**Self-driving UV-C disinfection robot for hospitals**

**Who needs it and why**
- Cleaning teams must disinfect patient rooms and theatres between uses, with nobody in the room.
- The robot drives itself there, lights the room with UV-C and returns to its dock.

**Performance**
- UV-C of at least 15 W/m² one metre from its axis, all round, without turning the robot
- 1800 W total draw during treatment, from a 24 V on-board supply
- 2 hours of treatment per charge
- At least 1.3 m/s in corridors

**Size and mass**
- At most 750 mm wide, 1050 mm long and 1900 mm high, for hospital doors and lifts
- At most 160 kg

**Floors and loads**
- Ramps of 5 %, gaining 0.5 m/s² on them
- Steps and dips of 15 mm under any wheel, without losing drive
- A hand's full push, 250 N, at the top, at a front corner or down on the lower edge, without lasting damage

**Safety and environment**
- Detects people all round at ankle height; stop functions to performance level d
- Lamps go out when someone enters
- Indoor use; wiped with disinfectant; spills on top must not get in

**Must mate with**
- Existing dock: two contacts on the centre line, 92 and 141 mm above the floor, 30 A
- Cable charger with a D-size panel socket
- Tablet of 210 x 124 x 8 mm, lifted out by hand

**Service**
- One person changes a lamp from the floor, lifting nothing above 2 m
- A robot without power can be pushed away

**Volume and maker**
- 400 a year
- The maker is a machine builder with machining, fabrication, assembly and electronics, and the usual suppliers of plastics, rubber, castings, coatings and bought units.

The designer's answer:

**Dose against 1800 W**

The dose sets the lamp count. Amalgam lamps of 180 W turn about 30 % of their power into UV-C. Eight give 430 W, or 430 / (4π x 1²) = 34 W/m² at one metre. I allow half for quartz, mirror, heat and age, which leaves 17 against 15. Six lamps would leave 13. Ten would draw 1800 W at the lamps alone, before any loss.

Four 24 V, 40 Ah packs would hold 3840 Wh, or 2.1 hours at 1800 W, which driving and ageing would take below 2. So the packs have 50 Ah in the same case, 4800 Wh in all: 7 x 10 cells of 5 Ah and 70 g weigh 4.9 kg of a pack's 7.7.

An inverter feeds four twin ballasts, which are catalogue units for 230 V. With the lamps at full power the robot would draw some 1880 W, so a trimmer on each ballast holds them at 95 %, which leaves 16 W/m².

**Light in every direction**

A panel of lamps on one side would need the robot to turn and would double the treatment time. A bare cluster would waste light on its own middle. I put the eight lamps on a 260 mm circle round an octagonal mirror, 216 mm across flats, with one facet behind each lamp. The glass stands from 676 to 1597 mm above the floor.

Each lamp has a quartz sleeve in a fluoroelastomer cup. The holder above is PTFE, which bears UV-C.

**Keeping the drive wheels on a bad floor**

Two driven wheels in the middle let the robot turn on the spot, and four casters steady the tower. On a rigid frame, a drive wheel over a 15 mm dip would hang in the air. Sprung drive wheels would follow the dip, but four fixed casters would still leave one in the air on a warped floor, and the tower would rock.

So each drive wheel shares a rocking arm, a bogie, with a front caster, and the rear casters share a cross beam on one central pin. The chassis then stands on three points. The bogies swing 4 degrees, or 19 mm over the 272 mm to a trailing caster. The rear beam swings 2.5 degrees, or 18 mm over the 414 mm between trailing casters. More swing would let the tower lean further before the beam meets its stop.

A caster that hits the step may take about 2 kN, an estimate still to be tested. On a 125 mm wheel that is 1520 N up and 1300 N aft. The rear beam is S355, 42 x 15 mm. Beside its block it sees 1520 x 182 / 1575 + 1300 x 182 / 4410 = 230 MPa, against 355. The bogie plates, of 8 mm S355, come to about 370 MPa from bending alone just behind the caster, so they may yield there locally.

**Torque, grip and room for the motors**

At the 160 kg limit, ramp, acceleration and 2 % rolling drag ask 160 x (0.49 + 0.5) + 31 = 190 N. That is 95 N x 0.0625 m = 5.9 N m a wheel. A 250 W motor gives 0.69 N m, and a 15:1 gearbox at 87 % makes that 9 N m at 230 rpm, or 1.5 m/s.

Grip matters as much. Five steel plates on each bogie's tail weigh 23 N and add 23 x 406 / 272 = 34 N under the drive wheel.

Gearbox, motor, brake and encoder in one line would run 218 mm inward, through the chassis tub. A right-angle gearbox lets the motor stand upright beside it. Two 6004 bearings in a housing carry the wheel, so the gearbox carries torque only. Each brake holds 15 N m at the wheel, against about 2.5 on the ramp. A hex key through the side light band releases it, so that a dead robot can be pushed.

**When someone leans on the tower**

A push of 250 N at 1633 mm bends the mast's foot, at 535 mm, with 275 N m. The mast is 100 x 3 mm aluminium tube, whose section modulus of 21,500 mm³ gives 13 MPa. It stands on a folded 5 mm aluminium bridge, which also cools the ballasts. Inverter and lamp contactors sit on the deck ahead of and under it.

**Warm air out, liquid kept out**

Vents in the upper covers would let spills in. Two fans blow up through the deck instead, and a third drives the air up the mast and out under the cap. If inverter and ballasts lose 350 W, 90 m³/h warms by 350 / (0.025 x 1.2 x 1005) = 12 K. Both figures are estimates. A fluoroelastomer gasket seals the cover round mirror, sleeves and sensors.

**Seeing ankles, stopping lamps**

One scanner cannot see round the body. Two 270 degree scanners, at front left and rear right, look through a 28 mm gap between skirt and upper covers, 196 mm above the floor. Light strips share the gap.

Four motion sensors watch the room. Two contactors in series cut the lamps and two more the drives. A bought PL d controller supervises stop button, scanners, brake switches and wheel speeds.

**Processes for 400 a year**

- The large covers are vacuum formed from ABS with 4 mm walls, drafts of 3 degrees or more and rounded edges, then routed. Injection tools of that size have too few parts to serve.
- Small parts with many features, such as the camera carrier and the covers over live metal, are injection moulded.
- Chassis and deck are mainly laser-cut S235, folded and screwed or welded. Tabs and slots locate the outriggers.
- Bores that must align, in bogie plates and rocker block, are finished after welding.

**Wiring**

Each pack has its own 40 A fuse. Main switch, fuses and minus busbar sit on a shelf over the upper packs. Motor cables enter the tub through grommets straight above the bogie pivots. Apart from the fans' leads, cables that cross the deck are tied to the lip of its hatch; harnesses part there at six plug pairs.

**Building and opening it**

The tub is filled first: lower pack, controls and cameras. Bogies, rear beam and skirts follow, then the deck. The tower is built aside and set on. The upper packs slide in from behind, and the covers and lamps come last.

Two screws free the rear cover and expose the nine fuses, the mains breakers and the pack plugs. For a lamp, the cap lifts 48 mm over the lifting eyes, to about 1760 mm. Lamp and sleeve then rise 35 mm and leave sideways through a slot in the top plate.

**Check against the brief**

- Irradiance: to be tested; 16 W/m² expected with the lamps at 95 %.
- 1800 W at 24 V: to be tested; 1790 W expected. At full power the lamps would take 1440 W, inverter and ballasts would lose about 350 W, and controls, fans and lights need about 90 W, 1880 W in all and some 4 % too much. The ballasts hold the lamps at 95 %: 0.95 x 1790 + 90 = 1790 W. That spares only 10 W on estimated losses, so draw and dose must be measured together at the final setting.
- 2 hours: to be tested. New packs give 4800 / 1790 = 2.7 hours if they are emptied fully. When a fifth of their capacity has aged away, 3840 Wh still cover the 2 x 1790 = 3580 Wh of treatment. The other 260 Wh give 1.6 hours of driving on the level, at about 1373 x 0.02 x 1.5 / 0.6 + 90 = 160 W.
- Speed: met, 1.5 m/s against 1.3.
- Size: met, 660 x 923 x 1710 mm against 750 x 1050 x 1900.
- Mass: 140 kg by the budget, against 160; to be weighed. The new footing below may add 20 kg and use up the whole margin, so its mass must be worked out before release.
- Ramp: torque is met, 5.2 N m at 140 kg against 9. Wet grip is to be tested.
- 15 mm steps and dips: to be tested, and probably missed at full speed. The rear beam follows 18 mm with its casters trailing, but only 14.8 mm with both swung inward. The estimated shock is twice the casters' 100 kg rating and brings the bogie plates to yield, so the robot's map must hold it to 0.4 m/s at known thresholds. At a crawl, a quarter of the weight presses a caster on the edge with 343 / 0.76 = 450 N. If the rest of the 2 kN comes with full speed and falls with it, 0.4 m/s makes 450 + 1550 x 0.4 / 1.5 = 860 N, against a rating of 981. From rest, both front casters together ask for a push of at most 2 x 450 x 0.65 = 585 N. The motors peak at 2 x 20 / 0.0625 = 640 N, but whether the drive wheels grip that well has yet to be worked out. For thresholds that the map doesn't know, the bogie plates must be thicker and the omni wheels named below built for 2 kN. Set at 0.34 m, these raise the rear beam's stress to about 230 x 315 / 182 = 398 MPa, so it must be stronger too. On the bogies they lengthen the sideways lever from 25 to 158 mm, so the plates' whole section has to be worked out anew.
- 250 N push: missed at the top, where a push from the side tips the robot first. The other places are to be tested. The mast holds, at 13 MPa against the 100 or more that welded 6061 bears. The stand's stress isn't worked out yet. I expect the 3 mm tub floor to yield locally barely above 250 N, and the upper battery tray, which closes the deck's hatch and so shares the deck's loads, is also marginal: both need thicker sheet or ribs before release.
- Stability is the price of the rocking beam. A side push at the top tips the robot at about 1373 x 0.207 / 1.63 = 174 N, less as it leans, and less still with casters swung inward. It starts to lean at roughly 95 N, by estimate. It needs a wider footing before release: 250 N asks for at least 250 x 1.63 / 1373 = 0.30 m on either side, and more for the lean. Swivel casters that keep this when swung inward would sweep out to 0.30 + 2 x 0.038 + 0.0625 = 0.44 m, past the 0.375 m allowed, so omni wheels on fixed axles must replace them: at 0.34 m they hold 1373 x 0.34 / 1.63 = 286 N before the lean. Lean, clearance over steps, the small rollers' way over 15 mm edges and pushes from every side are still to be worked out and tested.
- People detection and lamp cut-off: provided for, to be tested.
- Level d: not shown; it must be calculated for each stop function. The motion sensors switch the lamps through the lamp board alone, so before release sensors fit for level d must open both lamp contactors through the safety controller.
- Spills: to be tested.
- Disinfectant: to be tested, above all on the acrylic light bands; if alcohol crazes them, they need another plastic.
- Dock, charger and tablet: met, with contacts at 92 and 141 mm, a 24 mm socket hole and a pocket whose flat floor, 205 x 127 mm, takes the tablet's bevelled back of 204 x 118 mm. The dock's 30 A pass a 40 A fuse and a 50 A diode; heat at the contacts is to be tested.
- Lamp change: met, 1760 mm against 2 m.
- Pushing without power: provided for; the force is to be tested.

The model that follows doesn't have the wider footing yet, with its omni wheels, rear beam and bogie plates, and mustn't be released without it: the tower could fall on someone.

design.py (build123d, millimetres) builds the pieces and their assembly, and ends with product, the parts list, where each made piece names the folder of its shop programs. Its other words: bodies: what moves as one, the first standing still; joins: how the copies of a body hold; joints: a tree, each at 0 in the pose drawn; stops: copies that meet at the end of a range; couples: gears, screws, belts and cables; rolls: how it runs on the floor; springs: their two ends; order: each copy with the way it comes from, and how far; show: about six seconds of the product at work; along: threaded on before the wire is fixed; yearly: how many are made in a year; spec: the ratings, loads, sizes and flows of such a product; drives: what moves each axis; tools: tool points with their payload; unit: two parts of one bought reducer or screw; harnesses: wires and cables with their ends, holds and runs, cut to length. Part 1 of 5:

FILE: design.py
"""UV-C disinfection robot: a tower of eight lamps on a differential-drive platform with two bogies and a rear rocker.

z is up, the nose points to -y, the robot's left is +x; the origin lies on the floor between the drive wheels.
Covers and frame pieces have that origin as their own.
"""

import functools
import math

from build123d import *


# ---------------------------------------------------------------- sizes: covers
WALL = 4  # formed ABS
HEM = 210  # lower edge of nose and rear cover
DRAFT = 4
PANEL_GAP = 3
RUN_OUT = 30  # formed beyond the trim line
NOSE_HALF = 279
NOSE_FRONT = -473
NOSE_BOW_R = 560
NOSE_CORNER_R = 250
NOSE_TAIL_Y = 18  # centre of its round rear end
NOSE_EDGE_R = 12
CROWN_R_ALONG = 2000
CROWN_R_ACROSS = 950
CROWN_Y, CROWN_Z = 255, 628  # highest point of the crown
PLINTH_TOP = 631
PLINTH_R = 165
PLINTH_FLARE = 16
PLINTH_EDGE_R, PLINTH_FOOT_R = 9, 16
SHOULDER_TOP = 325
SHOULDER_EDGE_R, SHOULDER_ROOT_R = 10, 6
SHOULDER_CORNER_R = 42
NOSE_SHOULDER = [(10, -472.5), (289, -460), (277, -50), (10, -50)]  # plan at the hem
SEAM_FOOT_Y = -56
SEAM_KNEE = (-172, 470)
SEAM_KNEE_R = 36
SEAM_RISE = 13.5
REAR_HALF = 274
REAR_BACK = 420
REAR_TOP = 550
REAR_CORNER_R = 52
REAR_EDGE_R = 10
REAR_LAP = 12  # how far it tucks under the nose
REAR_OPENING_R = 226  # under the nose's tail
REAR_SHOULDER = [(-271, -40), (150, -40), (150, 418), (-289, 450)]
SKIRT_LOW, SKIRT_TOP = 56, 182
SKIRT_HALF = (257, 339)  # at the front and rear corners: it flares round the rear casters
SKIRT_BACK = 450
SKIRT_DRAFT = 3
SKIRT_CORNER_R = 95
SKIRT_EDGE_R = 9
SKIRT_TIP_Y = -336
ARCH_Y, ARCH_TOP, ARCH_R = -226, 158, 45
WAIST = (222, 385)  # half width and half length of the lit gap's back wall
APRON_HALF = (166, 176)  # front skirt: beside the casters, above them
APRON_STEP_Z = (132, 150)
APRON_TAB_HALF, APRON_LOW = 23, SKIRT_LOW - 5  # the tab under the charging contacts
APRON_CHEEK = [(26, -427), (80, -451), (230, -408)]  # plan at the lower edge: edge of the V-shaped hollow's floor, ridge, run-out
HOLLOW_DRAFT = 9.5
SLOT_ENDS = ((48, 72), (72, 146))  # x, z of the line on which two camera slots lie
SLOT_W, SLOT_WEB = 11, 7
CONTACT = (30, 20, 16)
CONTACT_Y, CONTACT_ZS = -423, (92, 141)
SOCKET_X, SOCKET_Z = 194, 157
SOCKET_HOLE, SOCKET_PITCH = 24, (19, 24)  # D-size panel cut-out
CAP_LOW = 1629
CAP_R = 158
CAP_HIGH = 70  # on the axis
CAP_SLOPE = 5
CAP_DRAFT = 3
CAP_BEVEL, CAP_EDGE_R = (22, 24), 10  # width and height of the bevel, and its blends
TABLET = (210, 124, 8)
TABLET_Y = -307
TABLET_BEVEL = 3
POCKET_DEEP = 14  # in the middle; the crown falls away and leaves 7 at the ends
POCKET_SLOPE, POCKET_RIM_R, POCKET_FLOOR_R = 65, 7, 4
FINGER_ROOM = 8  # beyond the tablet's upper edge
STOP_Y = -418
BUTTON_X, BUTTON_Y = 140, -300
BUTTON_HOLE = 22.3  # IEC 60947-5-1 panel hole
COVER_SCREW_X, COVER_SCREW_Z = 190, 365

# ---------------------------------------------------------------- sizes: running gear
WHEEL_D, WHEEL_W = 125, 32
AXLE_Z = WHEEL_D / 2
TRACK = 445
CASTER_X, CASTER_Y = 207, 310
CASTER_TRAIL = 38
CASTER_HIGH = 150
CASTER_TURNS = (160, 138, 175, 165)  # front left, front right, rear left, rear right; 0 trails straight behind
PIVOT_Y, PIVOT_Z = -130, 95  # bogie pivot
BOGIE_SWING = 4
PLATE_T = 8  # bogie plates, outriggers and weights
ARM_X = 186  # outer face of a bogie plate
PIVOT_D, PIVOT_BAR_D = 20, 30
BOSS_D, BOSS_L = 40, 44
BUSH_D, BUSH_L, BUSH_FLANGE, BUSH_OVERSIZE = 23, 16.5, 1.5, 0.08
BOSS_X = ARM_X - PLATE_T / 2 - 6  # middle of the pivot boss
PIVOT_SHOULDER_X = BOSS_X - BOSS_L / 2 - BUSH_FLANGE - 0.1
PIVOT_SHIM_X = BOSS_X + BOSS_L / 2 + BUSH_FLANGE + 0.1
CLIP_T, CLIP_GROOVE_D, CLIP_GROOVE_W = 1.2, 19, 1.3  # DIN 471 for a shaft of 20
BORE_CLIP_T, BORE_GROOVE_D, BORE_GROOVE_W = 1.75, 44.5, 1.85  # DIN 472 for a bore of 42
AXLE_D, BEARING_D, BEARING_W = 20, 42, 12  # bearing 6004
AXLE_SEAT_D = AXLE_D + 0.01  # ground to k5
# Along the drive axle, outward from the bogie plate's outer face:
BEARING_AT = 4
BEARING_END = BEARING_AT + 2 * BEARING_W
HOUSING_D, HOUSING_L, HOUSING_FLANGE_D, HOUSING_FLANGE_T = 54, 33, 78, 7
PILOT_BORE, PILOT_D = 48, 47.98  # H7 in the bogie plate; g6 on housing and gearbox
GEARBOX_PITCH = 46
AXLE_FLANGE_D, AXLE_FLANGE = 52, (34, 41)
AXLE_END = -56
KEY, KEY_AT, KEY_DEEP = (6, 6, 32), -34, 3.5  # DIN 6885 A
WHEEL_AT = TRACK / 2 - ARM_X
HUB_D, HUB_W, HUB_RIM_T, HUB_WEB_T = 110, 26, 10, 6
TYRE_LIP_D = 93
WHEEL_SCREW_R, WHEEL_SCREWS, RING_T = 19, 6, 3
GEARBOX_W, GEARBOX_L, GEARBOX_TOP = 68, 66, 62
MOTOR_W, MOTOR_L, BRAKE_D, BRAKE_L, ENCODER_D, ENCODER_L = 62, 105, 56, 29, 46, 18
GEAR_RATIO = 15
RELEASE_D, RELEASE_AT, RELEASE_TURN = 12, (35, 50), 90  # cam that lets a brake go, its ends from the motor's axis
RELEASE_CASE = RELEASE_AT[1] - 4
RELEASE_Z = 197.5  # a key passes between light band and hem over the bogie's whole swing
RELEASE_SWITCH = (10, 6.5, 20)  # closed while the brake is armed
WEIGHT, WEIGHT_Y, WEIGHT_Z, WEIGHT_PITCH, WEIGHTS = (96, 78), 134, 94, 50, 5  # traction plates
BUFFER_D, BUFFER_H = 20, 15
ROCKER_Y, ROCKER_SWING = 413, 2.5  # the beam that joins the rear casters, behind the tub
ROCKER_W, ROCKER_T, ROCKER_CLEAR = 42, 15, 8  # its section, and its room beside the tub
CASTER_HOLE, NUT_POCKET_D, DRIVER_HOLE = 12.5, 30, 10
ROCKER_BLOCK, ROCKER_BLOCK_L = 50, 34
ROCKER_Z = CASTER_HIGH - ROCKER_BLOCK / 2
ROCKER_PIN_D, ROCKER_PIN_PLAY, ROCKER_BAR_D = 30, 0.04, 40  # journal f7
ROCKER_BUSH_D, ROCKER_BUSH_L, ROCKER_BUSH_OVERSIZE = 34, 16, 0.02  # ISO 3547 wrapped bush
ROCKER_FLANGE_D, ROCKER_FLANGE_T, ROCKER_END_PLAY = 42, 2, 0.3
ROCKER_SHOULDER = (ROCKER_BLOCK_L + ROCKER_END_PLAY) / 2 + ROCKER_FLANGE_T  # from the block's middle to the pin's shoulder, and to the shim
ROCKER_SHIM_T = 1  # DIN 988
ROCKER_CLIP_T, ROCKER_GROOVE_D, ROCKER_GROOVE_W = 1.5, 28.6, 1.6  # DIN 471 for a shaft of 30

# ---------------------------------------------------------------- sizes: chassis
SHEET_T = 3
TUB_HALF, TUB_END, TUB_LOW, TUB_TOP, TUB_FLANGE = 98, 380, 50, 300, 130
TUB_FLOOR, TUB_INSIDE = TUB_LOW + SHEET_T, TUB_HALF - SHEET_T
LEDGE_Z = SKIRT_TOP - WALL  # what the skirts lie on
OUTRIGGER_YS, OUTRIGGER_W, OUTRIGGER_END = (-164, 164), 40, 256
CROSS_BAR, CROSS_BAR_L, CROSS_BAR_Y, CROSS_BAR_Z = 20, 388, -285, 197  # carries the front buffers
GUSSET = (102, 114)
EAR_X, EAR_ZS = 135, (95, 128)  # tip of the tail plate's ears; their lower edge at root and tip
GROMMET_D, GROMMET_YS, GROMMET_Z = 40, (-260, -130, 260), 258
DECK_T = 5
DECK_TOP = TUB_TOP + DECK_T
DECK_HALF, DECK_FRONT, DECK_BACK = 252, -450, 406
DECK_SCREW_X, DECK_SCREW_YS = TUB_FLANGE - 12, (-326, -215, -65, 60, 240, 360)
HATCH_Y, LIP_HALF, LIP_HIGH = 95, 88, 40  # aft of its lip the deck is open over the tub
DECK_GROMMET_D, DECK_GROMMET_Y = 20, -150
SCANNER_X, SCANNER_Y, SCAN_Z = 223, -383, (SKIRT_TOP + HEM) / 2  # the beam sweeps the middle of the lit gap
SCANNER_HEAD_D, SCANNER_HEAD_H, SCANNER_W, SCANNER_BACK, SCANNER_HIGH = 94, 66, 102, 54, 116
SCAN_PLANE, SCAN_WINDOW = 36, 22  # the beam above the hood's end; height of the window round it
SCANNER_LOW = SCAN_Z - SCAN_PLANE
SCANNER_FIXINGS = [(x, SCANNER_LOW + z) for x in (-36, 36) for z in (92, 108)]
POD_AT, POD_R, POD_REACH, POD_Z, POD_BUTTON_Z = (-198, -360), 35, 44, (147, 177), 198
POD_TAB_W, POD_TAB_Z, POD_ARM_W, POD_ROOT = 30, 160, 42, 40
HANGER_T = 4
BAND, BAND_T, BAND_LIP = (36, 35), 3, 11  # section of the light bands
LED_T, LED_SHORT = 3, 7
SIDE_BAND_L, END_BAND_L = 656, 314
BRACKET_W, BRACKET_REACH, BRACKET_HIGH = 40, 26, 70  # bonded into the nose
FLANK_Y, FLANK_HIGH, FLANK_LEG, ANGLE_W = -145, 30, 44, 22  # the nose's flank brackets, and the angles on the deck that take them
CLINCH_HOLE, CLINCH_HEAD = {4: 5.4, 5: 6.4}, {4: (7.9, 2), 5: (8.7, 2)}
CONTACT_BUSH_D, CONTACT_BUSH_BORE, CONTACT_FLANGE = 8, 5.3, (13, 2)
MOULDED_T = 3

# ---------------------------------------------------------------- sizes: supply and controls
BATTERY = (135, 250, 170)
BATTERY_Y, LOW_BATTERY_Y = 257, 251
BATTERY_SOCKET_YS, BATTERY_SOCKET_H, BUS_PITCH = (-105, -70), 2, 14  # power; CAN in and out
BATTERY_ROOM = BATTERY[1] / 2 + 0.5  # from a pack's middle to a lip
TRAY_T, TRAY_LIP, PAD_T, STRAP_T, STRAP_W = 2, 28, 6, 3, 40
PAD_FITTED = 0.75 * PAD_T  # squeezed by a quarter
PAD, PAD_HOLE = (BATTERY[0] - 6, BATTERY[1] - 6, 6), 14
BATTERY_TOP = DECK_TOP + TRAY_T + BATTERY[2]
TRAY_HALF, TRAY_LIP_HALF, TRAY_SCREW_Y = 202, 168, 119
RETAINER_HALF, RETAINER_TAB_W, RETAINER_SCREW_Y, RETAINER_PAD = 165, 36, 395, (320, 20, 3)
RETAINER_BACK, RETAINER_FRONT, RETAINER_WINDOW, WINDOW_PITCH = BATTERY_Y + BATTERY_ROOM, 356, (64, 110, 10), 100
STRAP_FOOT, STRAP_SCREW = 23, 15
SHELF_Y, SHELF_W, SHELF_CLEAR = 280, 144, 4  # the wide strap bridges the upper packs, and carries fuses, main switch and minus busbar
SHELF_Z = BATTERY_TOP + SHELF_CLEAR + STRAP_T
BAR_W, BAR_T, BAR_Z, BAR_HOLE = 20, 4, 52, 6.6  # copper bars: section, height over the deck
LUG_T, POLE_D = 1, 15  # room under a head for a ring terminal
LINK_PITCH, LONG_LINK_PITCH = 50, 80
PLUS_Y, PLUS_Z = 315, 42  # the row of links on the shelf
MINUS_Y, MINUS_T = 226, 8  # thick enough to tap
INSULATOR_X, INSULATOR_H = 40, 20
FUSE_PITCH, FUSE_REACH, LAMP_FUSE_POLES = 20, 51, 51
BLADE, BLADE_Y, FUSE_BODY_H = (5.2, 19, 12), -26.5, PLUS_Z - 5  # ATO fuse, ISO 8820-3
LAMP_FUSE_BODY, LAMP_FUSE_CAP_H = (26, LAMP_FUSE_POLES + 32, PLUS_Z - 1), 18
SWITCH_POLE_PITCH, SWITCH_BODY, KNOB_D = 30, (-15, 30), 34
SHROUD_T, SHROUD_DRAFT, SHROUD_CORNER_R, SHROUD_EDGE_R = 2.5, 3, 9, 4  # the two covers over live metal
TERMINAL_COVER, TERMINAL_COVER_Y, RIM_CLEAR, FUSE_WELL = (318, 106, 59), 299, 0.5, (78, 26)
BUSBAR_COVER, BUSBAR_EAR, WIRE_NOTCH = (306, 30, 41), (16, 14), (10, 9.5)
ROOF_PAD, ROOF_PAD_T = (70, 44, 6), 3
SIDE_PAD = (120, 30, 3)
FOOT_T, STUD_L = 4, 12  # feet of the bought units; studs pressed into the shelf
CONTACTOR_POLES, CONTACTOR_FEET = 26, 56
PLUS_X, MINUS_X, LAMP_FEED_Y = 85, -10, -40
RESISTOR, RESISTOR_REACH = (10, 48, 10), 22
DIODE = (44, 44, BAR_Z - 5)
BREAKER, BREAKER_SHOULDER, BREAKER_X, BREAKER_Y = (18, 84, 70), 44, 219, 146  # one module, DIN 43880
INVERTER = (260, 200, 100)
INVERTER_TAB_Y = LAMP_FEED_Y - 2 * CONTACTOR_POLES - 2 * LINK_PITCH
INVERTER_Y = INVERTER_TAB_Y - 15 - INVERTER[1] / 2
BALLAST, BALLAST_Y, BALLAST_Z, BALLAST_PITCH = (100, 170, 48), 56, 420, 186
FAN, FAN_T, FAN_PITCH, FAN_X, FAN_Y, FAN_GUARD_T = 80, 25, 71.5, 175, -232, 1
MAST_FAN, MAST_FAN_T, MAST_FAN_PITCH = 92, 38, 82.5
CONTROLLER = (83, 123, 25)
COMPUTER = (115, 111, 36)
ROUTER = (74, 83, 25)
GUARD = (74, 110, 40)  # safety controller
CAMERA, CAMERA_SET_BACK, CAMERA_PITCH = (90, 25, 25), 7, 45
POWER_BOARD, LAMP_BOARD, BOARD_T, STANDOFF_H = (116, 190), (200, 76), 1.6, 10

# ---------------------------------------------------------------- sizes: tower
LAMPS = 8
LAMP_CIRCLE_R = 130
LAMP_D, LAMP_BASE_D, LAMP_BASE_TOP = 19, 27, 676
LAMP_TIP = (1597, 1649)  # its upper ceramic end; fingers take it above the top plate
HOLDER_D, HOLDER_LOW = 30, 1614
SLEEVE_D, SLEEVE_WALL = 34, 1.5
SPACER_Z, SPACER_H = 844, 8
REFLECTOR_R, REFLECTOR_T = 108, 1  # to the middle of a facet
REFLECTOR_FLOAT, GUIDE_BORE, GUIDE_D = 2, 4.3, 8  # room under the top plate for the warm mirror, and the spacers that slide in that plate
SENSOR_CIRCLE_R, SENSOR_D, SENSOR_TOP = 138, 12, 654
SENSOR_THREAD, SENSOR_THREAD_L, SENSOR_FLAT = 14, 13, 6.2  # the flat turns its window outward
STAND_HALF, STAND_DEEP, STAND_TOP, STAND_T, STAND_FOOT = 145, 118, 535, 5, 175
STAND_APRONS, STAND_BEND_R = (112, 34), 7.5  # front and rear flange, and the radius of all its bends
MAST_D, MAST_WALL = 100, 3
MAST_FOOT_D, MAST_FOOT_T, MAST_HEAD_D, MAST_BOLT_R = 180, 12, 148, 75
MAST_HEAD_BOLT_R, MAST_FLATS, MAST_SET_BACK, DOWEL = 65, 149, 3, (6, 12)
LOW_PLATE_D, TOP_PLATE_D = 318, 304
LOW_PLATE_Z, TOP_PLATE_Z = 610, CAP_LOW + 4  # undersides
LOW_PLATE_TOP, TOP_PLATE_TOP = LOW_PLATE_Z + PLATE_T, TOP_PLATE_Z + PLATE_T
SEAT_D, SEAT_H, SEAT_FLOOR, SEAT_SPIGOT = 42, PLINTH_TOP - LOW_PLATE_TOP, 3, (33, 2)  # sleeve rings
SOCKET_FEET = 44  # lamp socket
GASKET_D, GASKET_T, GASKET_GRIP, PLINTH_CLEAR = 316, 2, 0.3, 4  # under the plinth
GASKET_Z, GASKET_CORD = PLINTH_TOP - WALL - GASKET_T, 8  # a hollow O-ring round the sleeve rings backs its rim
SLEEVE_SLOT, HOLDER_HEAD, SLEEVE_FLOAT = 36, (35.6, 4), 2  # sleeve and lamp enter the top plate from its edge
GRIP_D, GRIP_H, GRIP_ROOF, GRIP_BORE = 26, 25, 3, 12  # the holder's knob
SLEEVE_L = TOP_PLATE_TOP - HOLDER_HEAD[1] - SLEEVE_FLOAT - LOW_PLATE_TOP - SEAT_FLOOR
O_RING, O_GROOVE_D, O_GROOVE_W, O_RING_Z = (27, 2), 27.7, 2.7, -10
LID, LID_T, LID_PITCH = (36, 58), 2, 48
EYE_R, EYE_D, EYE_BORE, EYE_COLLAR, EYE_SHANK = 86, 36, 20, (20, 6), 20  # ring to DIN 580 M8
AIR_WINDOW, AIR_WINDOW_R = (23, 40), 130

# ---------------------------------------------------------------- features that many pieces share
UP, DOWN = (0, 0, 1), (0, 0, -1)
LEFT, RIGHT = (1, 0, 0), (-1, 0, 0)
FORE, AFT = (0, -1, 0), (0, 1, 0)
SIDES = (1, -1)
CUT = Mode.SUBTRACT
STANDING = (Align.CENTER, Align.CENTER, Align.MIN)
FAR = 1000  # beyond any piece
OVER = Rot(X=180)


def tan(degrees):
    return math.tan(math.radians(degrees))


def polar(radius, degrees):
    return radius * math.cos(math.radians(degrees)), radius * math.sin(math.radians(degrees))


def both(half):
    return -half, half


def seat(at, out=UP, across=None):
    """A place whose z points out of a face."""
    return Plane(at, x_dir=across, z_dir=out).location


def block(x, y, z, mode=Mode.ADD):
    """A box between the limits given on each axis."""
    with Locations((sum(x) / 2, sum(y) / 2, sum(z) / 2)):
        Box(abs(x[1] - x[0]), abs(y[1] - y[0]), abs(z[1] - z[0]), mode=mode)


def rod(d, z0, z1, mode=Mode.ADD):
    """A cylinder on the z axis."""
    with Locations((0, 0, (z0 + z1) / 2)):
        Cylinder(d / 2, abs(z1 - z0), mode=mode)


def holes(seats, d, deep=12):
    """A hole under each seat."""
    with Locations(*seats):
        rod(d, 1, -deep, CUT)


def cored(seats, d, deep):
    """A moulded hole under each seat: it narrows to d at its floor."""
    with Locations(*behind(seats, 0)):
        Cone(d / 2 + deep * tan(0.7), d / 2, deep, align=STANDING, mode=CUT)


def outline(corners, plane=Plane.XY):
    """A face through corners (u, v) or (u, v, radius)."""
    face = Face(Wire.make_polygon([c[:2] for c in corners]))
    for u, v, radius in (c for c in corners if len(c) == 3):
        face = face.fillet_2d(radius, [min(face.vertices(), key=lambda p: math.hypot(p.X - u, p.Y - v))])
    return plane * (face if face.normal_at().Z > 0 else -face)


def turned(profile):
    """A solid of revolution about z through (radius, z)."""
    revolve(outline(profile, Plane.XZ), Axis.Z)


def inset(corners, by):
    """The corners of an anticlockwise polygon after each side has moved in by its amount."""
    sides = []
    for a, b, amount in zip(corners, corners[1:] + corners[:1], by):
        inward = Vector(a[1] - b[1], b[0] - a[0]).normalized()
        sides.append((inward, inward.dot(Vector(a)) + amount))
    return [((p * n.Y - q * m.Y) / m.cross(n).Z, (q * m.X - p * n.X) / m.cross(n).Z) for (m, p), (n, q) in zip(sides[-1:] + sides, sides)]


def bent(plane, path, t, span, radius=None):
    """Sheet of thickness t, lying left of path and bent at its corners; span is its extent square to the plane."""
    radius, ways = radius or t, [(Vector(b) - Vector(a)).normalized() for a, b in zip(path, path[1:])]
    near, far = [], []
    for point, a, b in zip(path, ways[:1] + ways, ways + ways[-1:]):
        other = Vector(point) + Vector(-(a + b).Y, (a + b).X) * (t / (1 + a.dot(b)))
        radii = [(), ()] if a == b else [(radius + t,), (radius,)][:: 1 if a.cross(b).Z > 0 else -1]
        near.append((*point, *radii[0]))
        far.append((other.X, other.Y, *radii[1]))
    extrude(outline(near + far[::-1], plane.offset(min(span))), abs(span[1] - span[0]))


def slab(width, length, radius, z0, z1, mode=Mode.ADD):
    """A box with round upright corners on the z axis."""
    corners = [(x * width / 2, y * length / 2, radius) for x, y in ((-1, -1), (1, -1), (1, 1), (-1, 1))]
    add(Solid.extrude(outline(corners, Plane.XY.offset(z0)), (0, 0, z1 - z0)), mode=mode)


def prism(across_flats, z0, z1, mode=Mode.ADD):
    """A hexagon on the z axis."""
    corners = [polar(across_flats / math.sqrt(3), 60 * k) for k in range(6)]
    add(Solid.extrude(outline(corners, Plane.XY.offset(z0)), (0, 0, z1 - z0)), mode=mode)


def grid(across, along, z=0):
    return [Pos(x, y, z) for x in sorted({*both(across / 2)}) for y in sorted({*both(along / 2)})]


def circle(radius, count, start=0, z=0):
    return [Rot(Z=start + k * 360 / count) * Pos(radius, 0, z) for k in range(count)]


def each(places, fixings):
    return [place * fixing for place in places for fixing in fixings]


def raised(seats, by):
    return each(seats, [Pos(Z=by)])


def behind(seats, by):
    """The same holes, seen from the far side of a wall."""
    return each(seats, [Pos(Z=-by) * OVER])


def groove(small_d, large_d, z, width):
    revolve(outline([(small_d / 2, z), (large_d / 2, z), (large_d / 2, z + width), (small_d / 2, z + width)], Plane.XZ), Axis.Z, mode=CUT)


# ---------------------------------------------------------------- places: each gives a hole in one piece and a copy in the assembly
def on_wall(side, y, z, inside=False):
    """A place on a wall of the chassis tub; its y points up."""
    way = -side if inside else side
    return seat((side * (TUB_INSIDE if inside else TUB_HALF), y, z), (way, 0, 0), (0, way, 0))


def on_crown(x, y):
    """The place on the nose's top above (x, y), with z square to it."""
    across = math.asin(x / CROWN_R_ACROSS)
    reach = CROWN_R_ALONG - CROWN_R_ACROSS * (1 - math.cos(across))
    along = math.asin((CROWN_Y - y) / reach)
    return Pos(0, CROWN_Y, CROWN_Z - CROWN_R_ALONG) * Rot(X=math.degrees(along)) * Pos(x, 0, reach) * Rot(Y=math.degrees(across))


def camera_seat(side):
    """The middle of a flank of the front skirt's hollow, x along its slots."""
    (x0, y0), (x1, y1) = APRON_CHEEK[:2]
    out = Vector(side * (y1 - y0), x0 - x1).normalized() + Vector(0, 0, tan(HOLLOW_DRAFT))
    low, high = (Vector(side * x, y0 - (out.X * side * (x - x0) + out.Z * (z - SKIRT_LOW)) / out.Y, z) for x, z in SLOT_ENDS)
    return seat((low + high) / 2, out, high - low)


def on_rear_wall(x, z, back, low, draft):
    return seat((x, back - (z - low) * tan(draft), z), (0, 1, tan(draft)), RIGHT)


TABLET_SEAT = on_crown(0, TABLET_Y) * Pos(Z=-POCKET_DEEP)
STOP_SEAT = on_crown(0, STOP_Y)
NOSE_BUTTON_SEATS = [on_crown(side * BUTTON_X, BUTTON_Y) for side in SIDES]
SOCKET_SEAT = on_rear_wall(SOCKET_X, SOCKET_Z, SKIRT_BACK, SKIRT_LOW, SKIRT_DRAFT)
SOCKET_FIXINGS = [Pos(s * SOCKET_PITCH[0] / 2, -s * SOCKET_PITCH[1] / 2) for s in SIDES]
COVER_SCREW_SEATS = [on_rear_wall(side * COVER_SCREW_X, COVER_SCREW_Z, REAR_BACK, HEM, DRAFT) for side in SIDES]

ENDS = [Rot(Z=0), Rot(Z=180)]
DRIVES = [seat((side * ARM_X, 0, AXLE_Z), (side, 0, 0), UP) for side in SIDES]
MOTORS = [Pos(side * (ARM_X - PLATE_T - GEARBOX_L / 2), 0, AXLE_Z + GEARBOX_TOP) * Rot(Z=180) for side in SIDES]
BRAKES = [Pos(motor.position) * Pos(Z=MOTOR_L) * end for motor, end in zip(MOTORS, ENDS)]  # x points outward
RELEASE_FIXING = seat((0, 0, RELEASE_Z - BRAKES[0].position.Z), LEFT, AFT)
ENCODERS = [Pos(brake.position) * Pos(Z=BRAKE_L) for brake in BRAKES]
PIVOTS = [seat((0, PIVOT_Y, PIVOT_Z), (side, 0, 0), UP) for side in SIDES]
ARMS = [seat((side * (ARM_X - PLATE_T / 2), 0, 0), LEFT, AFT) for side in SIDES]
WEIGHT_SEATS = [seat((side * (ARM_X - PLATE_T), WEIGHT_Y, WEIGHT_Z), (-side, 0, 0), AFT) for side in SIDES]
SWIVELS = [Pos(side * CASTER_X, y) for y in both(CASTER_Y) for side in SIDES]
CASTERS = [swivel * Rot(Z=turn) for swivel, turn in zip(SWIVELS, CASTER_TURNS)]
CASTER_AXLES = each(CASTERS, [Pos(0, CASTER_TRAIL, AXLE_Z) * Rot(Y=90)])
CASTER_SEATS = [swivel * Pos(Z=CASTER_HIGH) * end for swivel, end in zip(SWIVELS, ENDS * 2)]
CASTER_PADS = [CASTER_SEATS[0], CASTER_SEATS[1] * Pos(Z=PLATE_T) * OVER]
BUSH_SEATS = each(PIVOTS, [Pos(Z=BOSS_X + BOSS_L / 2), Pos(Z=BOSS_X - BOSS_L / 2) * OVER])
ROCKER = seat((0, ROCKER_Y, ROCKER_Z), AFT, LEFT)
ROCKER_BUSH_SEATS = each([ROCKER, ROCKER * OVER], [Pos(Z=ROCKER_BLOCK_L / 2)])
BEARING_SEATS = each(DRIVES, [Pos(Z=BEARING_AT + k * BEARING_W) for k in (0, 1)])
GEARBOX_FIXINGS = grid(GEARBOX_PITCH, GEARBOX_PITCH)
WHEEL_FIXINGS = circle(WHEEL_SCREW_R, WHEEL_SCREWS)

OUTRIGGERS = [Pos(0, y, LEDGE_Z - PLATE_T) * end for end in ENDS for y in OUTRIGGER_YS]
BUFFER_FIXING, SKIRT_FIXING = Pos(ARM_X - PLATE_T / 2, 0), Pos(OUTRIGGER_END - 13, 0)
CROSS_BAR_SEAT, CROSS_BAR_FIXINGS = Pos(0, CROSS_BAR_Y, CROSS_BAR_Z + CROSS_BAR / 2), raised(each(ENDS, [BUFFER_FIXING]), CROSS_BAR / 2)
BUFFER_SEATS = [Pos(0, y, z) * end * BUFFER_FIXING for end in ENDS for y, z in ((CROSS_BAR_Y, CROSS_BAR_Z), (OUTRIGGER_YS[1], LEDGE_Z - PLATE_T))]
LEDGE_FIXINGS = [Pos(x, -TUB_END - 21, LEDGE_Z) for x in both(70)]
APRON_SCREW_SEATS = raised(LEDGE_FIXINGS, WALL)
SKIRT_SCREW_SEATS = raised(each(OUTRIGGERS, [SKIRT_FIXING]), PLATE_T + WALL) + each(ENDS[1:], APRON_SCREW_SEATS)
GROMMET_SEATS = [on_wall(side, y, GROMMET_Z) for side in SIDES for y in GROMMET_YS]
DECK_SCREW_SEATS = [Pos(x, y, TUB_TOP - SHEET_T) * OVER for x in both(DECK_SCREW_X) for y in DECK_SCREW_YS]
DECK_GROMMET_SEATS = [Pos(side * FAN_X, DECK_GROMMET_Y, DECK_TOP) for side in SIDES]
CARRIER_SCREW_SEATS = [seat((side * x, -TUB_END - SHEET_T, z), FORE, LEFT) for side in SIDES for x, z in ((32, 159), (88, 64))]
CONTACT_SEATS = [seat((0, CONTACT_Y + CONTACT[2], z), AFT, RIGHT) for z in CONTACT_ZS]
CONTACT_POST = -TUB_END - SHEET_T - CONTACT_Y - CONTACT[2]
CAMERAS = raised([camera_seat(side) for side in SIDES], -CAMERA_SET_BACK - CAMERA[2])
CAMERA_SCREW_SEATS = behind(each(CAMERAS, grid(CAMERA_PITCH, 0)), MOULDED_T)
SCANNERS = each(ENDS, [Pos(SCANNER_X, SCANNER_Y) * Rot(Z=45)])
SCANNER_SCREW_FIXINGS = [seat((x, SCANNER_BACK, z), AFT, LEFT) for x, z in SCANNER_FIXINGS]
HANGER_FIXINGS = [Pos(x, SCANNER_BACK + 20, TUB_TOP) for x in (-24, 14)]
POD = Pos(*POD_AT) * Rot(Z=225)
POD_BUTTON_SEATS = [POD * seat((-1, y, POD_BUTTON_Z), LEFT, AFT) for y in both(15.5)]
POD_BRACKET_FIXINGS = [Pos(-19, y, POD_TAB_Z) for y in (3, 23)]
POD_FIXINGS = [Pos(x, 0, POD_TAB_Z) * OVER for x in (20, POD_REACH + 14)]
SIDE_BANDS = each(ENDS, [Pos(WAIST[0], 0, SKIRT_TOP)])
END_BANDS = [end * Pos(-7, -WAIST[1], SKIRT_TOP) * Rot(Z=-90) for end in ENDS]
COVER_LEAN = WALL + (DECK_TOP - HEM) * tan(DRAFT)
BOW_BRACKET = Pos(0, NOSE_FRONT + COVER_LEAN + BRACKET_W**2 / (8 * NOSE_BOW_R), DECK_TOP) * Rot(Z=-90)  # under the stop button
FLANK_BRACKETS = [Pos(side * (NOSE_HALF - COVER_LEAN - FLANK_HIGH * tan(DRAFT)), FLANK_Y, DECK_TOP + FLANK_HIGH) * Rot(Y=90 - side * (90 + DRAFT)) for side in SIDES]
BRACKET_FIXING, FLANK_FIXING = Pos(-BRACKET_REACH, 0), seat((-BRACKET_REACH, 0, 0), AFT, LEFT)
BOW_FIXING, FLANK_SCREW_SEATS = BOW_BRACKET * BRACKET_FIXING, each(FLANK_BRACKETS, [FLANK_FIXING])
ANGLES = [Pos(screw.position.X, FLANK_Y, DECK_TOP) for screw in FLANK_SCREW_SEATS]
ANGLE_FIXINGS = [Pos(0, y) for y in (20, 36)]

SHELF = Pos(0, SHELF_Y, DECK_TOP)
TRAY, TRAY_FIXINGS = Pos(0, LOW_BATTERY_Y, TUB_FLOOR), grid(0, 160)
WIDE_TRAY_FIXINGS = [Pos(x, TRAY_SCREW_Y, DECK_TOP) for x in both(COVER_SCREW_X)]
RETAINER_FIXINGS = [Pos(side * x, RETAINER_SCREW_Y, DECK_TOP) for side in SIDES for x in (DECK_SCREW_X, COVER_SCREW_X)]
RETAINER_SCREW_SEATS, RETAINER_NUTS = raised(RETAINER_FIXINGS, TRAY_T + STRAP_T), behind(COVER_SCREW_SEATS, WALL + STRAP_T)
BATTERIES = [TRAY * Pos(Z=TRAY_T + PAD_FITTED) * ENDS[1]] + [Pos(k * BATTERY[0], BATTERY_Y, DECK_TOP + TRAY_T) for k in (-1, 0, 1)]
STRAP_HALVES = (BATTERY[0] / 2 + 0.5, 3 * BATTERY[0] / 2 + PAD_FITTED)
STRAP_HIGHS = (TRAY_T + PAD_FITTED + BATTERY[2], SHELF_Z - STRAP_T - DECK_TOP)
STRAP_FIXINGS = [grid(2 * (half + STRAP_SCREW), apart) for half, apart in zip(STRAP_HALVES, (0, SHELF_W - STRAP_W))]
SIDE_PADS = [SHELF * seat((side * STRAP_HALVES[1], 0, STRAP_HIGHS[1] / 2), (-side, 0, 0), AFT) for side in SIDES]
STRAP_SCREW_SEATS = each([TRAY], STRAP_FIXINGS[0]) + each([SHELF], STRAP_FIXINGS[1])
CONTACTORS = [Pos(x, -55, TUB_FLOOR) * Rot(Z=90) for x in both((LINK_PITCH + CONTACTOR_POLES) / 2)] + [Pos(-58, 88, TUB_FLOOR)]
CONTACTORS += [Pos(PLUS_X, LAMP_FEED_Y - CONTACTOR_POLES / 2 - k * (CONTACTOR_POLES + LINK_PITCH), DECK_TOP) for k in (0, 1)]
CONTACTOR_FIXINGS, POLE_FIXINGS = grid(CONTACTOR_FEET, 0), grid(0, CONTACTOR_POLES, BAR_Z)
RESISTORS = raised([CONTACTORS[1], CONTACTORS[4]], BAR_Z + BAR_T)
DIODE_SEAT, DIODE_POLES = CONTACTORS[2] * Pos(CONTACTOR_POLES / 2, -CONTACTOR_POLES / 2 - LINK_PITCH), grid(CONTACTOR_POLES, 0, BAR_Z)  # cathode, anode
BREAKERS, BREAKER_FIXINGS = [Pos(side * BREAKER_X, BREAKER_Y, DECK_TOP) for side in SIDES], grid(0, BREAKER[1] + 14)
MAIN_SWITCH = Pos(0, PLUS_Y, SHELF_Z)
SWITCH_FIXINGS, SWITCH_POLES = [Pos(x, 22) for x in both(32)], grid(SWITCH_POLE_PITCH, 0, PLUS_Z)
KNOB_FIXING = seat((0, SWITCH_BODY[1], PLUS_Z / 2), AFT, LEFT)
FUSE_BLOCKS = [Pos(x, PLUS_Y, SHELF_Z) for x in both(SWITCH_POLE_PITCH / 2 + LONG_LINK_PITCH)]  # batteries, branches
FUSE_COMMON = Pos(Z=PLUS_Z)
FUSE_TAPS = [Pos((k - 1.5) * FUSE_PITCH, -FUSE_REACH, PLUS_Z) for k in range(4)]
FUSE_FIXINGS = [Pos(x, -FUSE_REACH / 2) for x in both(50)]
FUSE_COVER_FIXING = Pos(0, BLADE_Y, FUSE_BODY_H)
BLADES = [FUSE_COVER_FIXING * Pos(X=tap.position.X) for tap in FUSE_TAPS]
LAMP_FUSE = FUSE_BLOCKS[1] * Pos(LONG_LINK_PITCH, -LAMP_FUSE_POLES / 2)
LAMP_FUSE_TAPS, LAMP_FUSE_FIXINGS = grid(0, LAMP_FUSE_POLES, PLUS_Z + BAR_T), grid(0, LAMP_FUSE_BODY[1] + 16)
SHELF_FIXINGS = each(FUSE_BLOCKS, FUSE_FIXINGS) + each([MAIN_SWITCH], SWITCH_FIXINGS) + each([LAMP_FUSE], LAMP_FUSE_FIXINGS)
INVERTER_SEAT = Pos(0, INVERTER_Y, DECK_TOP)
INVERTER_FIXINGS = grid(100, INVERTER[1] + 18)
INVERTER_POLES = [Pos(x, INVERTER_TAB_Y - INVERTER_Y, BAR_Z) for x in (PLUS_X, MINUS_X)]
INSULATORS = [Pos(x, MINUS_Y, SHELF_Z) for x in both(INSULATOR_X)]
MINUS_BAR = Pos(0, MINUS_Y, SHELF_Z + INSULATOR_H + MINUS_T / 2)
MINUS_TAP_XS = [tap.position.X for tap in each(FUSE_BLOCKS, FUSE_TAPS)]
MINUS_TAP_XS.append(MINUS_TAP_XS[-1] + FUSE_PITCH)  # for the lamps
MINUS_ENDS = (MINUS_TAP_XS[0] - BAR_W / 2, MINUS_TAP_XS[-1] + BAR_W / 2)
TERMINAL_COVER_SEAT, BUSBAR_COVER_SEAT = Pos(0, TERMINAL_COVER_Y, SHELF_Z + RIM_CLEAR), Pos(sum(MINUS_ENDS) / 2, MINUS_Y, SHELF_Z)
BUSBAR_COVER_FIXINGS = [Pos(x, -4) for x in both((BUSBAR_COVER[0] + BUSBAR_EAR[0]) / 2)]
SHELF_STUDS = SHELF_FIXINGS + INSULATORS + each([BUSBAR_COVER_SEAT], BUSBAR_COVER_FIXINGS)
MINUS_HOLES, MINUS_THREADS = ([Pos(x, 0, MINUS_T / 2) for x in xs] for xs in (both(INSULATOR_X), MINUS_TAP_XS))
MINUS_TAPS = each([MINUS_BAR], MINUS_THREADS)
LINKS = [CONTACTORS[k] * POLE_FIXINGS[0] * Rot(Z=-90) for k in (0, 2, 3, 4)]
LONG_LINKS = [FUSE_BLOCKS[0] * FUSE_COMMON, MAIN_SWITCH * SWITCH_POLES[1], FUSE_BLOCKS[1] * FUSE_COMMON * Pos(Z=BAR_T)]
CONTROLLER_SEAT = Pos(46, 52, TUB_FLOOR)
CONTROLLER_FIXINGS = grid(CONTROLLER[0] - 12, CONTROLLER[1] - 12)
COMPUTER_SEAT, ROUTER_SEAT, GUARD_SEAT = on_wall(1, -275, 125, inside=True), on_wall(1, -172, 156, inside=True), on_wall(-1, -339, 225, inside=True)
COMPUTER_FIXINGS = grid(75, 75)  # VESA 75
ROUTER_FIXINGS, GUARD_FIXINGS = [Pos(x, -20) for x in both(25)], grid(50, 80)
POWER_BOARD_SEAT = Pos(-10, -255, TUB_LOW + STANDOFF_H)
LAMP_BOARD_SEAT = seat((0, -STAND_DEEP + STAND_T - STANDOFF_H, STAND_TOP - 64), FORE, LEFT)
BOARD_FIXINGS = [grid(width - 12, length - 12) + grid(*((width - 12, 0) if width < length else (0, length - 12))) for width, length in (POWER_BOARD, LAMP_BOARD)]
BOARD_SCREW_SEATS = each([POWER_BOARD_SEAT], BOARD_FIXINGS[0]) + each([LAMP_BOARD_SEAT], BOARD_FIXINGS[1])
SUPPLY_HEADER = (-47, 72)
SUPPLY_PEGS = [Pos(*SUPPLY_HEADER) * Pos(2.3, y) for y in both(6.2)]  # of the Molex Mega-Fit header
FANS = [Pos(side * FAN_X, FAN_Y, TUB_TOP - FAN_T) for side in SIDES]
FAN_FIXINGS = grid(FAN_PITCH, FAN_PITCH)

MAST_FAN_SEAT, MAST_FAN_FIXINGS = Pos(Z=STAND_TOP - STAND_T - MAST_FAN_T), grid(MAST_FAN_PITCH, MAST_FAN_PITCH)

STAND_SCREW_SEATS = [Pos(x, y, DECK_TOP) for x in both(STAND_FOOT - 11) for y in (-90, 0, 90)]
BALLASTS = [seat((side * STAND_HALF, y, BALLAST_Z), (side, 0, 0), (0, side, 0)) for side in SIDES for y in both(BALLAST_Y)]
BALLAST_FIXINGS = grid(0, BALLAST_PITCH)
MAST_FOOT_FIXINGS, MAST_HEAD_FIXINGS = circle(MAST_BOLT_R, 6), circle(MAST_HEAD_BOLT_R, 4, 45)
FOOT_DOWELS, HEAD_DOWELS = [Pos(*polar(MAST_BOLT_R, turn)) for turn in both(30)], circle(MAST_HEAD_BOLT_R, 2, 90)
POSTS = circle(102, 4, 67.5)
LAMP_SEATS = circle(LAMP_CIRCLE_R, LAMPS)
LAMP_SOCKET_FIXINGS = grid(0, SOCKET_FEET)
LID_FIXINGS = grid(0, LID_PITCH)
AERIAL_TURN = Rot(Z=112.5)
AERIAL_SEAT = AERIAL_TURN * Pos(90, 0)
EYES = circle(EYE_R, 2, 22.5)
SENSOR_SEATS = circle(SENSOR_CIRCLE_R, 4, 22.5)
CAP_BOSSES = circle(SENSOR_CIRCLE_R, 4, 67.5)
INVERTER_EARTH, PLATE_EARTH = seat((-70, INVERTER[1] / 2, 25), AFT, LEFT), CAP_BOSSES[2] * OVER
EARTHS = {"inverter": INVERTER_SEAT * INVERTER_EARTH, "deck": Pos(-155, -130, DECK_TOP), "stand": seat((-118, -STAND_DEEP, 450), FORE, LEFT), "plate": Pos(Z=LOW_PLATE_Z) * PLATE_EARTH}
REFLECTOR_TABS = [Rot(Z=turn) for turn in (0, 135)]
REFLECTOR_FIXINGS = each(REFLECTOR_TABS, [Pos(REFLECTOR_R - 13, 0)])


# ---------------------------------------------------------------- the skin: with wall = 0 the outside, with wall = WALL the forming tool
def drafted_box(plan, low, top, draft, corner_r, wall):
    """A body with round upright corners whose sides lean in; plan and corner_r hold at low, and it runs on below."""
    lean = wall - RUN_OUT * tan(draft)
    with BuildPart() as body:
        foot = outline([(*c, corner_r - lean) for c in inset(plan, [lean] * len(plan))], Plane.XY.offset(low - RUN_OUT))
        extrude(foot, top - wall - low + RUN_OUT, taper=draft)
    return body.part


def shoulder(plan, wall):
    """The square step that covers a laser scanner."""
    with BuildPart() as body:
        add(drafted_box(plan, HEM, SHOULDER_TOP, DRAFT, SHOULDER_CORNER_R, wall))
        fillet(body.edges().group_by(Axis.Z)[-1], SHOULDER_EDGE_R - wall)
    return body.part


def blend_shoulder(body, corner, wall):
    """Rounds the root where a shoulder's top meets the cover's corner."""
    ledge = body.faces().filter_by(Plane.XY).sort_by_distance((*corner, SHOULDER_TOP))[0]
    fillet(ledge.edges().filter_by(GeomType.CIRCLE).sort_by_distance((0, 0, SHOULDER_TOP))[0], SHOULDER_ROOT_R + wall)


def nose_plan(wall):
    """The nose's oval at the foot of its tool: bow, two corners, two flanks and a round tail."""
    lean = wall - RUN_OUT * tan(DRAFT)
    half, corner_r, bow_r, front = NOSE_HALF - lean, NOSE_CORNER_R - lean, NOSE_BOW_R - lean, NOSE_FRONT + lean
    turn = math.asin((half - corner_r) / (bow_r - corner_r))
    bow_x, bow_y = bow_r * math.sin(turn), front + bow_r * (1 - math.cos(turn))
    flank_y = bow_y + corner_r * math.cos(turn)
    with BuildSketch(Plane.XY.offset(HEM - RUN_OUT)) as plan:
        with BuildLine():
            ThreePointArc((-bow_x, bow_y), (0, front), (bow_x, bow_y))
            RadiusArc((bow_x, bow_y), (half, flank_y), -corner_r)
            Line((half, flank_y), (half, NOSE_TAIL_Y))
            ThreePointArc((half, NOSE_TAIL_Y), (0, NOSE_TAIL_Y + half), (-half, NOSE_TAIL_Y))
            Line((-half, NOSE_TAIL_Y), (-half, flank_y))
            RadiusArc((-half, flank_y), (-bow_x, bow_y), -corner_r)
        make_face()
    return plan.sketch


@functools.cache
def nose_body(wall):
    with BuildPart() as plinth:
        with BuildSketch(Plane.XZ):
            top, low = PLINTH_TOP - wall, PLINTH_TOP - 120
            radius = PLINTH_R - wall * tan(45 - PLINTH_FLARE / 2)
            add(outline([(0, low), (radius + (top - low) * tan(PLINTH_FLARE), low), (radius, top, PLINTH_EDGE_R - wall), (0, top)]))
        revolve(axis=Axis.Z)
    with BuildPart() as pocket:
        with BuildSketch(Plane((0, FINGER_ROOM / 2, 2 * POCKET_DEEP))):
            room = 3 + wall * tan(POCKET_SLOPE / 2) + (2 * POCKET_DEEP + wall) / tan(POCKET_SLOPE)
            RectangleRounded(TABLET[0] - 2 * TABLET_BEVEL + 2 * room, TABLET[1] + FINGER_ROOM - 2 * TABLET_BEVEL + 2 * room, 8 + room)
        extrude(amount=-2 * POCKET_DEEP - wall, taper=90 - POCKET_SLOPE)
        fillet(pocket.edges().group_by(Axis.Z)[0], POCKET_FLOOR_R + wall)
    with BuildPart() as body:
        extrude(nose_plan(wall), PLINTH_TOP - HEM + RUN_OUT, taper=DRAFT)
        with Locations(Pos(0, CROWN_Y, CROWN_Z - CROWN_R_ALONG) * Rot(Y=90)):
            Torus(CROWN_R_ALONG - CROWN_R_ACROSS, CROWN_R_ACROSS - wall, mode=Mode.INTERSECT)
        rim = [e for f in body.faces().filter_by(GeomType.TORUS) for e in f.edges() if abs(e.center().X) > 1]
        fillet(rim, NOSE_EDGE_R - wall)
        add(plinth.part)
        add(shoulder(NOSE_SHOULDER, wall))
        blend_shoulder(body, NOSE_SHOULDER[1], wall)
        add(TABLET_SEAT * pocket.part, mode=CUT)
        for k, radius in enumerate((POCKET_RIM_R - wall, PLINTH_FOOT_R + wall)):
            crown = body.faces().filter_by(GeomType.TORUS).sort_by(SortBy.AREA)[-1]
            fillet(crown.inner_wires().sort_by(SortBy.LENGTH)[k].edges(), radius)
    return body.part


def seam_side(gap, lap):
    """What lies behind and under the seam of nose and rear cover, seen from the side."""
    knee_y, knee_z = SEAM_KNEE
    slant = (knee_y - SEAM_FOOT_Y) / (knee_z - HEM)
    level = REAR_TOP + PANEL_GAP
    level_y = knee_y + (level - knee_z) / tan(SEAM_RISE)
    corners = [(SEAM_FOOT_Y - 60 * slant - lap, HEM - 60), (FAR, HEM - 60), (FAR, level - gap), (level_y, level - gap, 300), (knee_y - lap, knee_z - gap - lap * tan(SEAM_RISE), SEAM_KNEE_R)]
    return outline(corners, Plane.YZ)


@functools.cache
def rear_body(wall):
    plan = [(-REAR_HALF, -260), (REAR_HALF, -260), (REAR_HALF, REAR_BACK), (-REAR_HALF, REAR_BACK)]
    with BuildPart() as body:
        add(drafted_box(plan, HEM, REAR_TOP + 10, DRAFT, REAR_CORNER_R, wall))
        extrude(seam_side(PANEL_GAP + wall, 300), FAR, both=True, mode=Mode.INTERSECT)
        roof = [e for f in body.faces() if f.normal_at().Z > 0.9 for e in f.edges()]
        fillet([e for e in roof if sum(e.is_same(other) for other in roof) == 1], REAR_EDGE_R - wall)
        add(shoulder(REAR_SHOULDER, wall))
        blend_shoulder(body, REAR_SHOULDER[3], wall)
    return body.part


@functools.cache
def skirt_body(wall):
    front, rear = SKIRT_HALF
    plan = [(-front, -SKIRT_BACK), (front, -SKIRT_BACK), (rear, SKIRT_BACK), (-rear, SKIRT_BACK)]
    with BuildPart() as body:
        add(drafted_box(plan, SKIRT_LOW, SKIRT_TOP, SKIRT_DRAFT, SKIRT_CORNER_R, wall))
        fillet(body.edges().group_by(Axis.Z)[-1], SKIRT_EDGE_R - wall)
    return body.part


@functools.cache
def cap_body(wall):
    wide, high = CAP_BEVEL
    with BuildPart() as bevel:
        rim = CAP_R - (CAP_HIGH - high) * tan(CAP_DRAFT) - wide - wall * (math.hypot(wide, high) - wide) / high
        turned([(0, -wall), (rim, -wall), (rim + 6 * wide, -wall - 6 * high), (0, -wall - 6 * high)])
    with BuildPart() as body:
        turned([(0, -RUN_OUT), (CAP_R - wall + RUN_OUT * tan(CAP_DRAFT), -RUN_OUT), (CAP_R - wall - 100 * tan(CAP_DRAFT), 100), (0, 100)])
        add(Pos(Z=CAP_HIGH) * Rot(X=CAP_SLOPE) * bevel.part, mode=Mode.INTERSECT)
        fillet([e for e in body.edges() if e.geom_type != GeomType.LINE and e.center().Z > 0], CAP_EDGE_R - wall)
    return body.part


@functools.cache
def apron_body(wall):
    cheek = [*APRON_CHEEK, (APRON_CHEEK[-1][0], -330)]
    plan = cheek + [(-x, y) for x, y in cheek[::-1]]
    drafts = [HOLLOW_DRAFT, *[SKIRT_DRAFT] * 5, HOLLOW_DRAFT, SKIRT_DRAFT]
    radii = [12 + wall, 24 - wall, 24 - wall, 24 - wall]
    with BuildPart() as body:
        for z in (SKIRT_LOW - RUN_OUT, SKIRT_TOP - wall):
            corners = inset(plan, [wall + (z - SKIRT_LOW) * tan(d) for d in drafts])
            with BuildSketch(Plane.XY.offset(z)):
                add(outline([(*c, r) for c, r in zip(corners, radii + radii[::-1])]))
        loft(ruled=True)
        fillet(body.edges().group_by(Axis.Z)[-1], SKIRT_EDGE_R - wall)
    return body.part


# ---------------------------------------------------------------- covers
def hollow(body, low):
    """The formed shell of a body, trimmed at its lower edge."""
    add(body(0))
    block(both(FAR), both(FAR), (-FAR, low), CUT)
    add(body(WALL), mode=CUT)


def tower_opening():
    """What the nose leaves free round reflector and sleeves."""
    with BuildSketch(Plane.XY.offset(PLINTH_TOP)) as opening:
        RegularPolygon(REFLECTOR_R + PLINTH_CLEAR, LAMPS, major_radius=False, rotation=180 / LAMPS)
        fillet(opening.vertices(), 5)
        with PolarLocations(LAMP_CIRCLE_R - 15, LAMPS):
            SlotCenterToCenter(30, SLEEVE_D + 4)
    return opening.sketch


def camera_slots():
    """The four slots, seen from the front."""
    low, high = (Vector(end) for end in SLOT_ENDS)
    length, slant = ((high - low).length - SLOT_WEB) / 2 + 3, math.degrees(math.atan2(high.Y - low.Y, high.X - low.X))
    with BuildSketch(Plane.XZ.offset(WAIST[1] + 20)) as slots:
        for side in SIDES:
            for way in SIDES:
                middle = (low + high) / 2 + Vector(polar(way * (length + SLOT_WEB) / 2, slant))
                with Locations((side * middle.X, middle.Y)):
                    SlotOverall(length, SLOT_W, rotation=side * slant)
    return slots.sketch


def contact_windows():
    with BuildSketch(Plane.XZ.offset(WAIST[1] + 20)) as windows:
        with Locations(*[(0, z) for z in CONTACT_ZS]):
            RectangleRounded(CONTACT[0] + 2, CONTACT[1] + 2, 4)
    return windows.sketch


def apron_edge(side):
    """The cut from the tab outward and up beside a front caster, seen from the front."""
    (narrow, wide), (low, high) = APRON_HALF, APRON_STEP_Z
    corners = [(APRON_TAB_HALF - 5, SKIRT_LOW - 10), (APRON_TAB_HALF, SKIRT_LOW, 7), (narrow, SKIRT_LOW), (narrow, low, 20), (2 * wide - narrow, 2 * high - low), (2 * wide - narrow, SKIRT_LOW - 10)]
    return outline([(side * c[0], *c[1:]) for c in corners], Plane.XZ)


def rear_opening():
    with BuildSketch(Plane.XY.offset(SEAM_KNEE[1] - 40)) as opening:
        with Locations((0, NOSE_TAIL_Y - 150)):
            SlotCenterToCenter(300, 2 * REAR_OPENING_R, rotation=90)
    return opening.sketch


def rear_front_edge():
    """What is trimmed off ahead of the rear cover's lap, seen from the side."""
    knee_y, knee_z = SEAM_KNEE
    slant = (knee_y - SEAM_FOOT_Y) / (knee_z - HEM)
    return outline([(SEAM_FOOT_Y - REAR_LAP - 15 * slant, HEM - 15), (knee_y, knee_z + REAR_LAP / slant), (knee_y, FAR), (-FAR, FAR), (-FAR, HEM - 15)], Plane.YZ)


def skirt_opening():
    with BuildSketch(Plane.XY.offset(SKIRT_TOP)) as opening:
        add(outline([(-WAIST[0], -500), (WAIST[0], -500), (*WAIST, 30), (-WAIST[0], WAIST[1])]))
        with Locations((-SCANNER_X, -SCANNER_Y)):
            Circle(SCANNER_HEAD_D / 2 + 2)
    return opening.sketch


def wheel_arch():
    low = SKIRT_LOW - 15
    return outline([(-FAR, low), (ARCH_Y, low), (ARCH_Y, ARCH_TOP, ARCH_R), (SKIRT_TIP_Y, ARCH_TOP), (SKIRT_TIP_Y, HEM), (-FAR, HEM)], Plane.YZ)


def make_nose_cover():
    with BuildPart() as cover:
        hollow(nose_body, HEM)
        extrude(seam_side(0, 0), FAR, both=True, mode=CUT)
        extrude(tower_opening(), -2 * WALL, mode=CUT)
        holes(raised(SENSOR_SEATS, PLINTH_TOP), SENSOR_D + 2)
        holes([STOP_SEAT, *NOSE_BUTTON_SEATS], BUTTON_HOLE)
        holes([TABLET_SEAT], 12.2)  # charging contacts
    return cover.part


def make_rear_cover():
    with BuildPart() as cover:
        hollow(rear_body, HEM)
        extrude(rear_front_edge(), FAR, both=True, mode=CUT)
        extrude(rear_opening(), FAR, mode=CUT)
        holes(COVER_SCREW_SEATS, 6)
    return cover.part


def make_skirt():
    with BuildPart() as skirt:
        hollow(skirt_body, SKIRT_LOW)
        extrude(wheel_arch(), FAR, both=True, mode=CUT)
        extrude(skirt_opening(), 2 * WALL, both=True, mode=CUT)
        holes(SKIRT_SCREW_SEATS, 6)
        holes([SOCKET_SEAT], SOCKET_HOLE)
        holes([SOCKET_SEAT * fixing for fixing in SOCKET_FIXINGS], 3.2)
    return skirt.part


def make_front_skirt():
    with BuildPart() as apron:
        hollow(apron_body, APRON_LOW)
        block(both(APRON_HALF[1]), (-FAR, -WAIST[1]), both(FAR), Mode.INTERSECT)
        for side in SIDES:
            extrude(apron_edge(side), FAR, mode=CUT)
        extrude(camera_slots(), FAR, mode=CUT)
        extrude(contact_windows(), FAR, mode=CUT)
        holes(APRON_SCREW_SEATS, 6)
    return apron.part


def make_cap():
    with BuildPart() as cap:
        hollow(cap_body, 0)
    return cap.part


def make_cover_bracket():
    """Screwed to the deck, and bonded into the nose's bow as the nose is lowered on it"""
    with BuildPart() as bracket:
        bent(Plane.XZ, [(-BRACKET_REACH - 9, 0), (0, 0), (-BRACKET_HIGH * tan(DRAFT), BRACKET_HIGH)], SHEET_T, both(BRACKET_W / 2))
        holes([BRACKET_FIXING * OVER], CLINCH_HOLE[5])
    return bracket.part


def make_flank_bracket():
    """Bonded into the nose's flank in the same way; its screw goes in from behind, with the rear cover off"""
    with BuildPart() as bracket:
        bent(Plane.XY, [(0, -BRACKET_HIGH), (0, 0), (-BRACKET_REACH - 10, 0)], SHEET_T, both(BRACKET_W / 2))
        holes([FLANK_FIXING], CLINCH_HOLE[5])
    return bracket.part


def make_deck_angle():
    """Takes a flank bracket"""
    with BuildPart() as angle:
        bent(Plane.YZ, [(0, FLANK_HIGH + 10), (0, 0), (FLANK_LEG, 0)], HANGER_T, both(ANGLE_W / 2))
        holes(raised([*ANGLE_FIXINGS, ANGLES[0].inverse() * FLANK_SCREW_SEATS[0]], HANGER_T), 5.5, 5)
    return angle.part


SEAT_NECK_D = SLEEVE_D + 3.8
GASKET_HOLES = ((LAMP_SEATS, SEAT_NECK_D - 2 * GASKET_GRIP), (SENSOR_SEATS, SENSOR_D - 2 * GASKET_GRIP))


def make_plinth_gasket():
    """Hugs reflector, sleeve rings and sensors, and keeps spilt liquid out of the hood; it stays on the tower when the nose is raised"""
    with BuildPart() as gasket:
        with BuildSketch():
            Circle(GASKET_D / 2)
            RegularPolygon(REFLECTOR_R - GASKET_GRIP, LAMPS, major_radius=False, rotation=180 / LAMPS, mode=CUT)
        extrude(amount=GASKET_T)
        for seats, d in GASKET_HOLES:
            holes(raised(seats, GASKET_T), d)
    return gasket.part
